**Flexible shaft coupling with brake disc**

**Who needs it, and why**
- Builders of conveyors and hoists join a motor to a gearbox with it. It must soften shocks, accept small shaft offsets and let a caliper stop the gearbox shaft.

**What it must do**
- Carry 4,400 Nm continuously and 9,000 Nm in shocks, in both directions, at up to 2,000 rpm.
- Twist elastically by at least 2° at the shock torque, with no free play when new.
- Take 8,500 Nm of braking.
- Keep driving, and keep the brake working, if the flexible element fails.
- Accept ±2 mm of end movement, 0.5° of tilt and 0.3 mm of sideways offset.
- Run without lubrication from −20 to +80 °C, in dust and oil mist.

**What it must fit**
- Two 80 mm m6 shafts with 22 × 14 mm parallel keys to DIN 6885-1. The shaft ends are long enough for any hub up to 170 mm.
- Other customers' shafts, up to 110 mm, should need only different machining.
- An existing caliper for a 12.7 mm disc, with pads 60 mm wide and up to 40 kN of friction force in total.
- The caliper's centre plane stands 25 mm from the middle between the shaft ends on some frames and 105 mm on others, toward the gearbox. Its bracket adjusts by ±10 mm. The same parts should serve both.

**Limits**
- Length 340 mm, diameter 570 mm, mass 120 kg.
- The flexible element is changed by moving one machine back by no more than 130 mm.
- The machine's builder supplies the guard.

**Business**
- 300 a year, at a middle price.
- We have a general machine shop with turning, milling, drilling, broaching, grinding and balancing. Moulders, forges, plate cutters, foundries, welders and fastener dealers supply us.

# The design

**Loads, and what carries them**

I put 11 to 15 % on the brief's figures and design for 4,900 Nm continuous, 10,000 Nm in shocks, 9,800 Nm of braking and 2,230 rpm. For the shafts I allow ±2.5 mm of end movement and 1° of tilt.

A bonded rubber tyre would soften shocks well, but a torn tyre parts the drive, so it is out. Pins in rubber bushes would survive a failure. Ten bushes, 40 mm in diameter and 45 mm long on a 240 mm circle, would see 10,000 / 0.12 / 10 / (40 × 45) = 4.6 MPa, which is workable. They also need ten turned pins and accurate holes to match. Claws with rubber between them do the same job, and the claws can be cast as part of the hubs. If the rubber goes, claw meets claw and the drive still turns.

The disc belongs on the gearbox hub. The brake then reaches the gearbox shaft without the rubber, which only has to slow the motor.

**How many claws**

The claws lie between 172 and 264 mm diameter, so the force acts at a radius of about 109 mm: 45 kN continuous and 92 kN in shocks. Each claw stands 29 mm above its hub's face. With an 8 mm gap, opposing claws overlap by 50 mm, which gives each buffer about 2,200 mm² of useful flank.

With ten claws on each hub, ten of the twenty buffers carry each direction. The pressure is 2.0 MPa continuous and 4.2 MPa in shocks, or about 4.4 MPa at the widest gap. I want to stay under about 5 MPa. Eight claws would give 5.2 MPa. Twelve would make the claws so narrow that an M16 disc screw behind one has only half a millimetre of iron beside its thread. Ten it is.

At its root a claw is 46 mm wide radially and tapers from 23.5 mm thick outside to 9 mm inside. About 6 kN of its 9.2 kN shock load acts on the free part, 16.5 mm above the root. That gives roughly 60 MPa, which is low for ductile iron.

**Hubs: the key sets the iron and the length**

The key bears on about 5.8 mm of flank height over 148 mm, at a radius near 42 mm. Continuous pressure is 4,900 / 0.042 / (148 × 5.8) = 136 MPa, and the shock gives 277 MPa. GJS-400 yields at about 250 MPa, so I take GJS-600, which yields at about 340 in a wall as thick as the boss. A 100 mm hub would see about 419 MPa. Hubs of 170 mm would make the coupling 348 mm long. I choose 150 mm, for 308 mm overall.

The flange is 295 mm in diameter and the boss 214 mm. Carrying the flange diameter to the end would add about 22 kg to each hub and pass the mass limit. With a 110 mm bore and its larger keyway, about 14 mm of iron remains between the keyway's corner and the recess in the face. That version also needs a shallower clearance hole above its set screw.

Milling ten deep pockets in 600 hubs a year is slow work, so both hubs are sand cast from one pattern, with claws and pockets left as cast. The flanks have 1.5° of draft. Opposing flanks lean the same way, so the space between them stays 18.5 mm along its length. The claws' flank edges are rounded R2.5 for the rubber. Bore, boss, flange and shoulder are turned, the keyway is broached, and each hub is balanced.

**Rubber that fits rough castings**

Nitrile rubber of 72 Shore A suits the oil mist and the temperature range. Twenty loose buffers would be easy to lose, so I join them into one compression-moulded ring. Webs of 3 mm pass over the claw tips on alternate sides, and the slots open along the axis for a two-part tool.

The buffers are 19 mm thick in their 18.5 mm spaces. A 1 mm pip on each flank keeps them tight where a claw is cast thin. I estimate 3° of twist at 10,000 Nm. That is 5.7 mm at the claws, or 30 % of the buffer.

The ring is 61 mm wide. At the nominal gap each web stands 2.5 mm clear of its claw tip and 3.5 mm clear of the pocket floor. An 8 mm bead ties the buffers together round the outside. It lies between recesses 4 mm deep, so it has 4 mm free on either side. The pockets' outer rims hold the ring in at speed.

**One disc for two caliper positions**

To reach 8,500 Nm with 40 kN, the pads need a mean radius of at least 213 mm. A disc of 514 mm with a 368 mm hat puts them at 220 mm. Beside the hat's 4 mm fillet, 68 mm of flat remains for the 60 mm pads.

A flat disc on the flange's shoulder would run about 62 mm from the middle and suit neither frame. A hat 54 mm high puts the friction ring at 24 mm one way round and 103 mm when turned over. Both web faces are therefore machined. The hat's 316 mm opening clears the flange by 10.5 mm all round.

The disc is ductile iron, sand cast, stress relieved, turned all over and balanced. Its rim runs at 60 m/s. Even a free ring at that speed would see only 7,100 × 60² = 26 MPa.

**The joint that holds the brake**

The disc centres on a 215.9 mm step with 0.1 mm of play, after passing the boss with 1 mm to spare all round. Ten M16 × 40 screws of class 8.8 clamp it on a 260 mm circle. At 210 Nm each pulls about 66 kN, so friction of 0.2 holds 10 × 66,000 × 0.2 × 0.13 = 17,000 Nm.

Each hole lies behind a claw. Only 21.5 mm of iron stands behind a pocket, and the holes are drilled 33 mm deep. The 16 mm web, a 3 mm keeper ring and a 2 mm washer leave 19 mm of screw in the thread.

Oil on the faces, with friction near 0.1, would leave only about 8,600 Nm, and the disc would slip at 9,800 Nm. Repeated slip could work the screws loose and, on a hoist, drop the load. Ten steel dowels, 16 mm in diameter and 32 mm long, therefore stand between the screws and carry the brake without help from friction. On their 250 mm circle each takes 9,800 / 0.125 / 10 = 7.8 kN. Behind its chamfered ends a dowel bears on about 13 mm in either part, at 38 MPa on average and some 151 MPa where web and shoulder meet. If only seven of them bear, that peak is about 215 MPa, still under the 250 MPa at which even GJS-400 yields.

The dowels are pressed into the shoulder down to the flat floor of their holes. These are 16 mm deep, which leaves 5.5 mm of iron to the pocket, less casting scatter. A narrow flat ground along each dowel is to let the air out; it isn't in the model yet. A dowel that worked loose could creep out through the disc, so a steel keeper ring under the washers shuts all ten in. The dowels are ground to length and end 0.1 to 0.4 mm below the web's face, so that the ring clamps the web and not the dowels. The disc's holes are 0.1 mm wider than the dowels, and the holes in both parts are reamed within 0.02 mm of their places, so the disc goes on either way round. As the screws have a larger circle, the dowels cannot enter the screw holes by mistake.

The keeper ring is cut from 3 mm plate. Screws, dowels, conical lock washers and set screws are bought. An M16 set screw bears on each key and stops the hub wandering.

**Putting it together**

1. Press the dowels into the disc hub, down to the floor of their holes. Degrease the seat, shoulder and web, and slide the disc over the boss and on to the dowels.
2. Fit the keeper ring, washers and screws, and tighten the screws crosswise.
3. Warm each hub, draw it on to its keyed shaft and tighten its set screw with thread adhesive.
4. When the hubs are cool, dust the ring with talc and press it on to the disc hub.
5. Bring the other hub's claws into the free slots, set the gap and align the shafts.

**Check against the brief**

- Torque: met in the iron, at 277 MPa on the keyway and 60 MPa at the claws. The buffers' pressure in shocks is close to my limit and is to be tested.
- Speed: met by calculation for the disc, whose rim runs fastest, at 2,230 rpm; the rubber ring at that speed is to be tested.
- Twist of 2°: to be tested; I estimate 3° at 10,000 Nm.
- No free play when new: met on nominal sizes, with 0.5 mm of squeeze plus the pips; to be tested on castings.
- Braking: met in the dowels' strength, at 215 MPa against 250 with seven bearing, but the joint as a whole stays open. While the faces are dry, friction holds 1.7 times 9,800 Nm, or 1.46 times if the screws settle to 55 kN. I would like a factor of 3 from friction, and oil on the faces would take it below 1, so the dowels carry 9,800 Nm on their own. This is still the weakest point: on oily faces the disc can shift by the dowels' 0.1 mm of play, and repeated shifts could work the screws loose. Before release, either the dowels' play must go or the screws must clamp hard enough to hold 9,800 Nm on oily faces. Whether they then stay tight is to be tested.
- Drive and brake after rubber failure: met in layout, with 47.5 mm of claw overlap at the widest gap. The impact of bare claws is to be tested.
- End movement and tilt: met. At the least gap with 1° of tilt a web still has about 1.2 mm of room in all between its claw tip and the pocket floor, though casting scatter can take most of that.
- Sideways offset of 0.3 mm: the metal has 4 mm of room; the rubber's life is to be tested.
- Temperature, dust and oil mist, without lubrication: suited by material; to be tested.
- Shafts: met for 80 mm, and for 110 mm with changed machining.
- Caliper: met in both positions, within 2 mm before adjustment. Disc temperature in repeated stops is to be tested.
- Size: met, at 308 mm long and 514 mm in diameter.
- Mass: met, at 108 kg. The hat's 26 mm wall is a heavy part of that.
- Ring change: met, with 115 mm of movement.
- Price: not costed.

One more trade-off is the iron beside the unused end of each disc screw's thread: 3.9 mm, less casting scatter of about 1 mm. The drilling jig therefore locates from a claw.

design.py (build123d, millimetres) builds the pieces and their assembly, and ends with product, the parts list, where each made piece names the folder of its shop programs. Its other words: bodies: what moves as one, the first standing still; joints: a tree, each at 0 in the pose drawn; stops: copies that meet at the end of a range; order: each copy with the way it comes from, and how far; show: about six seconds of the product at work; stands: false if it is held, hung or bolted down; mounted: what a wall, door or bench holds; comes_out: pulls right out; spins: how it spins; hosted: borne by the machine named in part_of; part_of: the larger machine; yearly: how many are made in a year; spec: the ratings, loads, sizes and flows of such a product; turn: leaves its place by turning.

FILE: design.py
"""Elastomer jaw coupling with brake disc, size 295."""
from math import radians, sin, tan

from build123d import *


# Hubs: z runs from the flange's inner face to the end of the boss, the keyway lies at +x
FLANGE_D = 295
FLANGE_T = 52
BOSS_D = 214
BOSS_FILLET = 5
HUB_L = 150
GAP = 8
END_FLOAT = 2.5  # either way in service
CHAMFER = 1
BORE_D = 80  # H7, for an m6 shaft; bored to order
KEYWAY_W = 22  # DIN 6885-1, P9, for a full-length key 22 x 14 that comes with the shaft
KEYWAY_TO = BORE_D / 2 + 5.4
KEY_TOP = BORE_D / 2 + 5

# Claws and pockets, cast to size
CLAWS = 10  # on each hub, with a buffer on either side
STEP = 180 / CLAWS  # degrees from one buffer to the next
CLAW_ID, CLAW_OD, CLAW_H = 172, 264, 29
CLAW_FILLET, TIP_ROUND = 2, 4
EDGE_ROUND = 2.5  # of every edge that the rubber meets, and the claws' lead-in
CLAW_SPACE = 18.5  # between the flanks of the two hubs
POCKET_ID, POCKET_OD, POCKET_DEPTH = 164, 276, 30
POCKET_CORNER, POCKET_FILLET = 4, 3
RECESS_ID, RECESS_OD, RECESS_DEPTH = 154, 286, 4  # room for the bead, and the facing tool's run-out
DRAFT = 1.5  # of cast and moulded flanks
SLOPE = tan(radians(DRAFT))

# Elastic ring, drawn unsqueezed: z = 0 is the middle of the gap
RING_ID, RING_OD = 170, 268
RING_WEB = 3  # over each claw tip
OVERLAP = 2 * CLAW_H - GAP  # of the two hubs' claws
RING_W = OVERLAP + 2 * (END_FLOAT + RING_WEB)  # the webs stay free with full end float and tilt together
BUFFER_T = 19  # thicker than its space; it slides on talc
PIP_H = 1  # on each flank, keeps the preload where a cast claw runs thin
SLOT_FILLET = 1.5
BEAD_D, BEAD_T = 282, GAP  # lies between the recesses, where the flanges cannot pinch it
NOTCHES, NOTCH_W, NOTCH_H, NOTCH_DEPTH = 22, 8, 4, 6

# Brake disc: z = 0 is the face that bears on the hub's shoulder
DISC_D, DISC_T = 514, 12.7
HAT_OD, HAT_ID, HAT_H = 368, 316, 54
HAT_ROUND = 12
HAT_FILLET = 4
DISC_WEB = 16
SHOULDER = FLANGE_T - 0.5  # faced back for the disc
DISC_BORE = 216  # passes freely over the boss
SEAT_D, SEAT_L = DISC_BORE - 0.1, 17  # a short step centres the disc, H7/f8
SEAT_LEAD = 3  # cone from the boss up to the seat
SEAT_FILLET, SEAT_CHAMFER = 1.5, 2

# Both hubs come from one casting, and are turned differently at the root of the boss: its outline and fillet
PLAIN_ROOT = ([(BOSS_D / 2, FLANGE_T)], BOSS_FILLET)
DISC_ROOT = ([(SEAT_D / 2, SHOULDER), (SEAT_D / 2, SHOULDER + SEAT_L), (BOSS_D / 2, SHOULDER + SEAT_L + SEAT_LEAD)],
             SEAT_FILLET)

# Fasteners. Web and shoulder are clamped dry and degreased: at friction 0.2 they hold 17,000 Nm
BOLTS, BOLT_CIRCLE = CLAWS, 260  # each hole runs into the solid iron behind a claw
BOLT_PLACES = [(p.position.X, p.position.Y) for p in PolarLocations(BOLT_CIRCLE / 2, BOLTS)]
BOLT_D, BOLT_PITCH, BOLT_L = 16, 2, 40  # ISO 4017, 8.8, at 210 Nm; it breaks before the GJS-600 strips
HEAD_AF, HEAD_H = 24, 10
BOLT_HOLE = 17.5  # ISO 273 medium
TAP_DEPTH, DRILL_DEPTH = 24, 33  # 1.5 d of thread, and run-out to DIN 76-1
WASHER_ID, WASHER_OD, WASHER_T = 17, 24, 2
DOWEL_D, DOWEL_L = 16, 32  # ISO 2338, m6, half in the hub and half in the web; they carry the brake without friction
DOWEL_CIRCLE = 250  # smaller than the screws', so that the dowels cannot enter the screw holes
DOWEL_PLACES = [(p.position.X, p.position.Y) for p in PolarLocations(DOWEL_CIRCLE / 2, CLAWS, STEP)]
DOWEL_DEPTH = 16  # N7 in the hub, with a flat floor: a pocket lies behind it
DOWEL_HOLE = 16.1  # in the disc, which goes on either way round
KEEPER_ID, KEEPER_OD, KEEPER_T = 232, 286, 3  # under the washers, shuts the dowels in; they are ground just short of it
KEEPER_HOLE = 17
SET_D, SET_PITCH, SET_L = 16, 2, 25  # ISO 4026, set on the key with thread adhesive on site
SOCKET_AF, SOCKET_DEPTH = 8, 10
PLAIN_SET_Z = (FLANGE_T + HUB_L) / 2
DISC_SET_Z = 124  # a bit socket passes the disc either way round
SET_HOLE, SET_HOLE_DEPTH = 17.5, 35  # clearance above the thread
DRILL_POINT = 118

HUB_IRON, DISC_IRON, RUBBER = "ductile iron GJS-600", "ductile iron", "rubber NBR"
AXIS_Z = DISC_D / 2
WIND_UP, PEAK_WIND_UP = 1.8, 3  # degrees between the hubs at the nominal 4900 Nm and at the peak
TILT = 1  # degrees between the shafts
DRAW_BACK = OVERLAP + RING_W + 4  # lets the ring out between the claw tips
PEAK_TORQUE, BRAKE_TORQUE = 10000, 9800  # Nm
PAD_R = (DISC_D + HAT_OD) / 4  # where the machine's caliper grips


def corners(sketch, *places):
    """The vertices of a sketch that lie at these places."""
    return [sketch.vertices().sort_by_distance((*place, 0))[0] for place in places]


def turned(section):
    """A section in (radius, z), revolved about z."""
    with BuildPart() as body:
        with BuildSketch(Plane.XZ):
            add(section)
        revolve(axis=Axis.Z)
    return body.part


def sector(grow):
    """The room between the middles of two buffers, wider by `grow` on each flank."""
    half = radians(STEP / 2)
    apex = -grow / sin(half)
    side = (FLANGE_D / 2 - apex) * tan(half)
    with BuildSketch() as wedge:
        Polygon((apex, 0), (FLANGE_D / 2, -side), (FLANGE_D / 2, side), align=None)
    return wedge.sketch


def pockets():
    """What the sand leaves open: each pocket, and the room between the claws above it."""
    above = CLAW_H + GAP
    flare = above * SLOPE
    with BuildPart() as pocket:
        with BuildSketch(Plane.XY.offset(-above)) as mouth:
            Circle(POCKET_OD / 2 + flare)
            Circle(POCKET_ID / 2 - flare, mode=Mode.SUBTRACT)
            add(sector(CLAW_SPACE / 2 + flare - GAP / 2 * SLOPE), rotation=STEP, mode=Mode.INTERSECT)
            fillet(mouth.vertices(), POCKET_CORNER + flare)
        extrude(amount=above + POCKET_DEPTH, taper=DRAFT)
        fillet(pocket.edges().group_by(Axis.Z)[-1], POCKET_FILLET)
    return [Rot(Z=2 * STEP * i) * pocket.part for i in range(CLAWS)]


def claw_body(section):
    """A hub's section revolved, with the cast recess, claws and pockets in its face."""
    inner, outer, above = CLAW_ID / 2, CLAW_OD / 2, CLAW_H + RECESS_DEPTH
    lean = above * SLOPE
    floor = [(RECESS_ID / 2, RECESS_DEPTH), (RECESS_OD / 2, RECESS_DEPTH)]
    foot = [(outer, RECESS_DEPTH), (inner, RECESS_DEPTH)]
    tip = [(inner + lean, -CLAW_H), (outer - lean, -CLAW_H)]
    with BuildSketch() as profile:
        add(section)
        Polygon(floor[0], (RECESS_ID / 2 - lean, -CLAW_H), (RECESS_OD / 2 + lean, -CLAW_H), floor[1], align=None,
                mode=Mode.SUBTRACT)
        Polygon(*foot, *tip, align=None)
        fillet(corners(profile, *floor, *foot), CLAW_FILLET)
        fillet(corners(profile, *tip), TIP_ROUND)
    with BuildPart() as body:
        add(turned(profile.sketch))
        add(pockets(), mode=Mode.SUBTRACT)
        # Each pocket's mouth runs over the sides and tips of its two claws
        mouths = [edge for edge in body.edges(Select.NEW) if edge.center().Z < RECESS_DEPTH + 1]
        fillet(mouths, EDGE_ROUND)
    return body.part


def hub_section(root, corner):
    bore, boss, rim, shoulder = BORE_D / 2, BOSS_D / 2, FLANGE_D / 2, root[0][1]
    ends = [(boss, HUB_L), (bore, HUB_L), (bore, 0), (rim, 0), (rim, shoulder)]
    with BuildSketch() as section:
        Polygon(*ends, *root, align=None)
        fillet(corners(section, root[0]), corner)
        chamfer(corners(section, *ends), CHAMFER)
    return section.sketch


def claw_hub(section, set_z):
    """What both hubs share: claws, pockets, keyway and the set screw's hole."""
    with BuildPart() as hub:
        add(claw_body(section))
        with BuildSketch():
            Rectangle(KEYWAY_TO, KEYWAY_W, align=(Align.MIN, Align.CENTER))
        extrude(amount=HUB_L, mode=Mode.SUBTRACT)
        with Locations(Plane((BOSS_D / 2, 0, set_z), z_dir=(1, 0, 0))):
            Hole(SET_HOLE / 2, SET_HOLE_DEPTH)
            with Locations((0, 0, -SET_HOLE_DEPTH)):
                CounterSinkHole(SET_D / 2, SET_HOLE / 2, (BOSS_D - BORE_D) / 2 - SET_HOLE_DEPTH, DRILL_POINT)
    return hub.part


def make_plain_hub():
    return claw_hub(hub_section(*PLAIN_ROOT), PLAIN_SET_Z)


def make_disc_hub():
    drill = (BOLT_D - BOLT_PITCH) / 2
    with BuildPart() as hub:
        add(claw_hub(hub_section(*DISC_ROOT), DISC_SET_Z))
        with Locations((0, 0, SHOULDER)), Locations(*DOWEL_PLACES):
            Hole(DOWEL_D / 2, DOWEL_DEPTH)
        with Locations((0, 0, SHOULDER)), Locations(*BOLT_PLACES):
            Hole(BOLT_D / 2, TAP_DEPTH)
            Hole(drill, DRILL_DEPTH)
            with Locations((0, 0, -DRILL_DEPTH)):
                Cone(0, drill, drill / tan(radians(DRILL_POINT / 2)), align=(Align.CENTER, Align.CENTER, Align.MAX),
                     mode=Mode.SUBTRACT)
    return hub.part


def disc_section():
    seat, inner, outer, rim = DISC_BORE / 2, HAT_ID / 2, HAT_OD / 2, DISC_D / 2
    front = DISC_WEB - HAT_H
    back = front + DISC_T
    with BuildSketch() as section:
        Polygon((seat, 0), (inner, 0), (inner, front), (rim, front), (rim, back), (outer, back),
                (outer, DISC_WEB), (seat, DISC_WEB), align=None)
        fillet(corners(section, (outer, DISC_WEB)), HAT_ROUND)
        fillet(corners(section, (inner, 0), (outer, back)), HAT_FILLET)
        chamfer(corners(section, (seat, 0), (seat, DISC_WEB)), SEAT_CHAMFER)
        chamfer(corners(section, (inner, front), (rim, front), (rim, back)), CHAMFER)
    return section.sketch


def make_brake_disc():
    with BuildPart() as disc:
        add(turned(disc_section()))
        with Locations(*BOLT_PLACES):
            Hole(BOLT_HOLE / 2)
        with Locations(*DOWEL_PLACES):
            Hole(DOWEL_HOLE / 2)
    return disc.part


def ring_blank():
    """The elastic ring before its slots and bead, with draft toward both sides."""
    inner, outer, side, bead = RING_ID / 2, RING_OD / 2, RING_W / 2, BEAD_T / 2
    lean = (side - bead) * SLOPE
    with BuildSketch() as section:
        Polygon((inner, 0), (outer, 0), (outer, bead), (outer - lean, side), (inner + lean, side),
                (inner, bead), align=None)
        mirror(about=Plane.XZ)
    return turned(section.sketch)


def make_elastic_ring():
    outer, side, bead = RING_OD / 2, RING_W / 2, BEAD_T / 2
    with BuildPart() as ring:
        add(ring_blank())
        # Slots for the claws open toward each hub in turn
        for way, start in ((1, 0), (-1, STEP)):
            with BuildSketch(Plane((0, 0, way * side), x_dir=(1, 0, 0), z_dir=(0, 0, way))):
                with PolarLocations(0, CLAWS, start):
                    add(sector(side * SLOPE - BUFFER_T / 2))
            extrude(amount=RING_WEB - RING_W, taper=DRAFT, mode=Mode.SUBTRACT)
        fillet(ring.edges().filter_by(GeomType.LINE).filter_by(Plane.XY), SLOT_FILLET)
        with PolarLocations((RING_ID + RING_OD) / 4, 2 * CLAWS, STEP / 2):
            Sphere(BUFFER_T / 2 + PIP_H)
        # The notched bead ties the buffers together round the claws
        with BuildSketch():
            Circle(BEAD_D / 2)
            Circle(outer, mode=Mode.SUBTRACT)
        extrude(amount=bead, both=True)
        with BuildSketch(Plane.XY.offset(bead)):
            with PolarLocations(BEAD_D / 2, NOTCHES, 180 / NOTCHES):
                Rectangle(2 * NOTCH_H, NOTCH_W)
        extrude(amount=-NOTCH_DEPTH, mode=Mode.SUBTRACT)
    return ring.part


def make_hex_screw():
    with BuildPart() as screw:
        with BuildSketch():
            RegularPolygon(HEAD_AF / 2, 6, major_radius=False)
        extrude(amount=HEAD_H)
        Cylinder(BOLT_D / 2, BOLT_L, align=(Align.CENTER, Align.CENTER, Align.MAX))
    return screw.part


def make_lock_washer():
    # Conical when free; drawn pressed flat and without its serrations
    with BuildPart() as washer:
        with BuildSketch():
            Circle(WASHER_OD / 2)
            Circle(WASHER_ID / 2, mode=Mode.SUBTRACT)
        extrude(amount=WASHER_T)
    return washer.part


def make_keeper_ring():
    with BuildPart() as keeper:
        with BuildSketch():
            Circle(KEEPER_OD / 2)
            Circle(KEEPER_ID / 2, mode=Mode.SUBTRACT)
            with Locations(*BOLT_PLACES):
                Circle(KEEPER_HOLE / 2, mode=Mode.SUBTRACT)
        extrude(amount=KEEPER_T)
    return keeper.part


def make_dowel():
    # Drawn without its chamfered ends
    with BuildPart() as dowel:
        Cylinder(DOWEL_D / 2, DOWEL_L)
    return dowel.part


def make_set_screw():
    with BuildPart() as screw:
        Cylinder(SET_D / 2, SET_L, align=(Align.CENTER, Align.CENTER, Align.MAX))
        with BuildSketch():
            RegularPolygon(SOCKET_AF / 2, 6, major_radius=False)
        extrude(amount=-SOCKET_DEPTH, mode=Mode.SUBTRACT)
    return screw.part


if __name__ == "__main__":
    middle = Location(Plane.YZ.shift_origin((0, 0, AXIS_Z)))
    plain_side = middle * Pos(Z=GAP / 2)
    disc_side = middle * Rot(X=180) * Pos(Z=GAP / 2) * Rot(Z=STEP)
    disc_seat = disc_side * Pos(Z=SHOULDER)
    over_key = Location((KEY_TOP + SET_L, 0, 0), (0, 90, 0))
    on_web = [disc_seat * Pos(x, y, DISC_WEB + KEEPER_T) for x, y in BOLT_PLACES]
    hex_screw, lock_washer, set_screw = make_hex_screw(), make_lock_washer(), make_set_screw()
    dowel = make_dowel()
    assembly = Compound(children=[
        disc_side * make_disc_hub(),  # Disc hub-1
        *[disc_seat * Pos(x, y, 0) * dowel for x, y in DOWEL_PLACES],  # Dowel
        disc_seat * make_brake_disc(),  # Brake disc-1
        disc_seat * Pos(Z=DISC_WEB) * make_keeper_ring(),  # Keeper ring-1
        *[place * lock_washer for place in on_web],  # Lock washer
        *[place * Pos(Z=WASHER_T) * hex_screw for place in on_web],  # Hex screw
        disc_side * Pos(Z=DISC_SET_Z) * over_key * set_screw,  # Set screw-1
        middle * make_elastic_ring(),  # Elastic ring-1
        plain_side * make_plain_hub(),  # Plain hub-1
        plain_side * Pos(Z=PLAIN_SET_Z) * over_key * set_screw,  # Set screw-2
    ])

WASHERS = [f"Lock washer-{i + 1}" for i in range(BOLTS)]
SCREWS = [f"Hex screw-{i + 1}" for i in range(BOLTS)]
DOWELS = [f"Dowel-{i + 1}" for i in range(CLAWS)]
SHAFT_LINE = {"at": [0, 0, AXIS_Z], "axis": [1, 0, 0]}
HALF_TWIST = [-PEAK_WIND_UP / 2, PEAK_WIND_UP / 2]
DISC_KEYWAY = list(Vector(0, 1, 0).rotate(Axis.X, -STEP))

product = {
    "name": "Elastomer jaw coupling with brake disc",
    "yearly": 300,
    "part_of": "conveyor drive",
    "stands": False,
    "mounted": ["Disc hub-1"],  # each hub sits on a shaft of the machine; the plain one moves with its own
    "pieces": {
        "Disc hub": {"folder": "disc_hub", "material": HUB_IRON, "finish": "steel"},
        "Plain hub": {"folder": "plain_hub", "material": HUB_IRON, "finish": "steel"},
        "Brake disc": {"folder": "brake_disc", "material": DISC_IRON, "finish": "steel"},
        "Keeper ring": {"folder": "keeper_ring", "material": "steel S355", "finish": "steel"},
        "Elastic ring": {"folder": "elastic_ring", "material": RUBBER, "finish": "#4e2c2a rubber"},
        "Dowel": {"bought": f"parallel pin ISO 2338 {DOWEL_D} m6 x {DOWEL_L}",
                  "material": "steel", "finish": "steel", "grams": 50},
        "Hex screw": {"bought": f"ISO4017 M{BOLT_D}x{BOLT_L}"},
        "Lock washer": {"bought": f"serrated conical lock washer {WASHER_ID} x {WASHER_OD} x {WASHER_T}",
                        "material": "spring steel", "finish": "blackened steel", "grams": 3.5},
        "Set screw": {"bought": f"ISO4026 M{SET_D}x{SET_L}"},
    },
    "bodies": {
        "disc half": ["Disc hub-1", *DOWELS, "Brake disc-1", "Keeper ring-1", *WASHERS, *SCREWS, "Set screw-1"],
        "ring": ["Elastic ring-1"],
        "plain half": ["Plain hub-1", "Set screw-2"],
    },
    "joints": [
        {"name": "float", "type": "turn-slide", "on": "disc half", "moves": "ring", **SHAFT_LINE,
         "range": {"slide": [-END_FLOAT, DRAW_BACK], "turn": HALF_TWIST}, "comes_out": True},
        {"name": "flex", "type": "ball", "on": "ring", "moves": "plain half", **SHAFT_LINE, "hosted": True,
         "range": {"tilt": [-TILT, TILT], "lean": [-TILT, TILT], "turn": HALF_TWIST}},
    ],
    "spins": SHAFT_LINE,  # it turns with the shafts, in the machine's bearings
    # At the least gap the ring's webs meet the disc hub's claw tips
    "stops": [{"joint": "float.slide", "at": -END_FLOAT, "between": ["Elastic ring-1", "Disc hub-1"]}],
    # Web and shoulder are degreased before the disc goes on, and the ring is dusted with talc.
    # On site each hub goes on to its shaft and key before the ring goes in
    "order": [
        {"put": ["Disc hub-1"]},
        {"put": DOWELS, "from": [-1, 0, 0], "travel": HUB_L},
        {"put": ["Brake disc-1"], "from": [-1, 0, 0], "travel": HUB_L},
        {"put": ["Keeper ring-1"], "from": [-1, 0, 0], "travel": HUB_L},
        {"put": WASHERS, "from": [-1, 0, 0], "travel": HUB_L},
        {"put": SCREWS, "from": [-1, 0, 0], "travel": HUB_L},
        {"put": ["Set screw-1"], "from": DISC_KEYWAY, "travel": BOSS_D / 2},
        {"put": ["Elastic ring-1"], "from": [1, 0, 0], "travel": DRAW_BACK},
        {"group": "plain half", "steps": [
            {"put": ["Plain hub-1"]},
            {"put": ["Set screw-2"], "from": [0, 1, 0], "travel": BOSS_D / 2}]},
        {"put": ["@plain half"], "from": [1, 0, 0], "travel": DRAW_BACK},
    ],
    "show": [
        {"move": {"float.turn": WIND_UP / 2, "flex.turn": WIND_UP / 2}, "seconds": 0.5},
        {"move": {"spin": 720}, "seconds": 3},
        {"move": {"float.turn": 0, "flex.turn": 0}, "seconds": 0.5},
        {"move": {"float.slide": DRAW_BACK}, "seconds": 1},
        {"move": {"float.slide": 0}, "seconds": 1},
    ],
    "spec": {
        "size": [2 * HUB_L + GAP, DISC_D, DISC_D],
        "grams": 107500,  # as bored
        "mates": [["Plain hub-1", f"keyed hub {BORE_D}"], ["Disc hub-1", f"keyed hub {BORE_D}"]],
        "loads": [{"joint": "flex.turn", "newton_metres": PEAK_TORQUE},
                  {"on": "Brake disc-1", "newtons": round(1000 * BRAKE_TORQUE / PAD_R), "way": [0, 1, 0],
                   "at": [HAT_H - DISC_WEB - SHOULDER - GAP / 2, 0, AXIS_Z + PAD_R]}],
    },
}
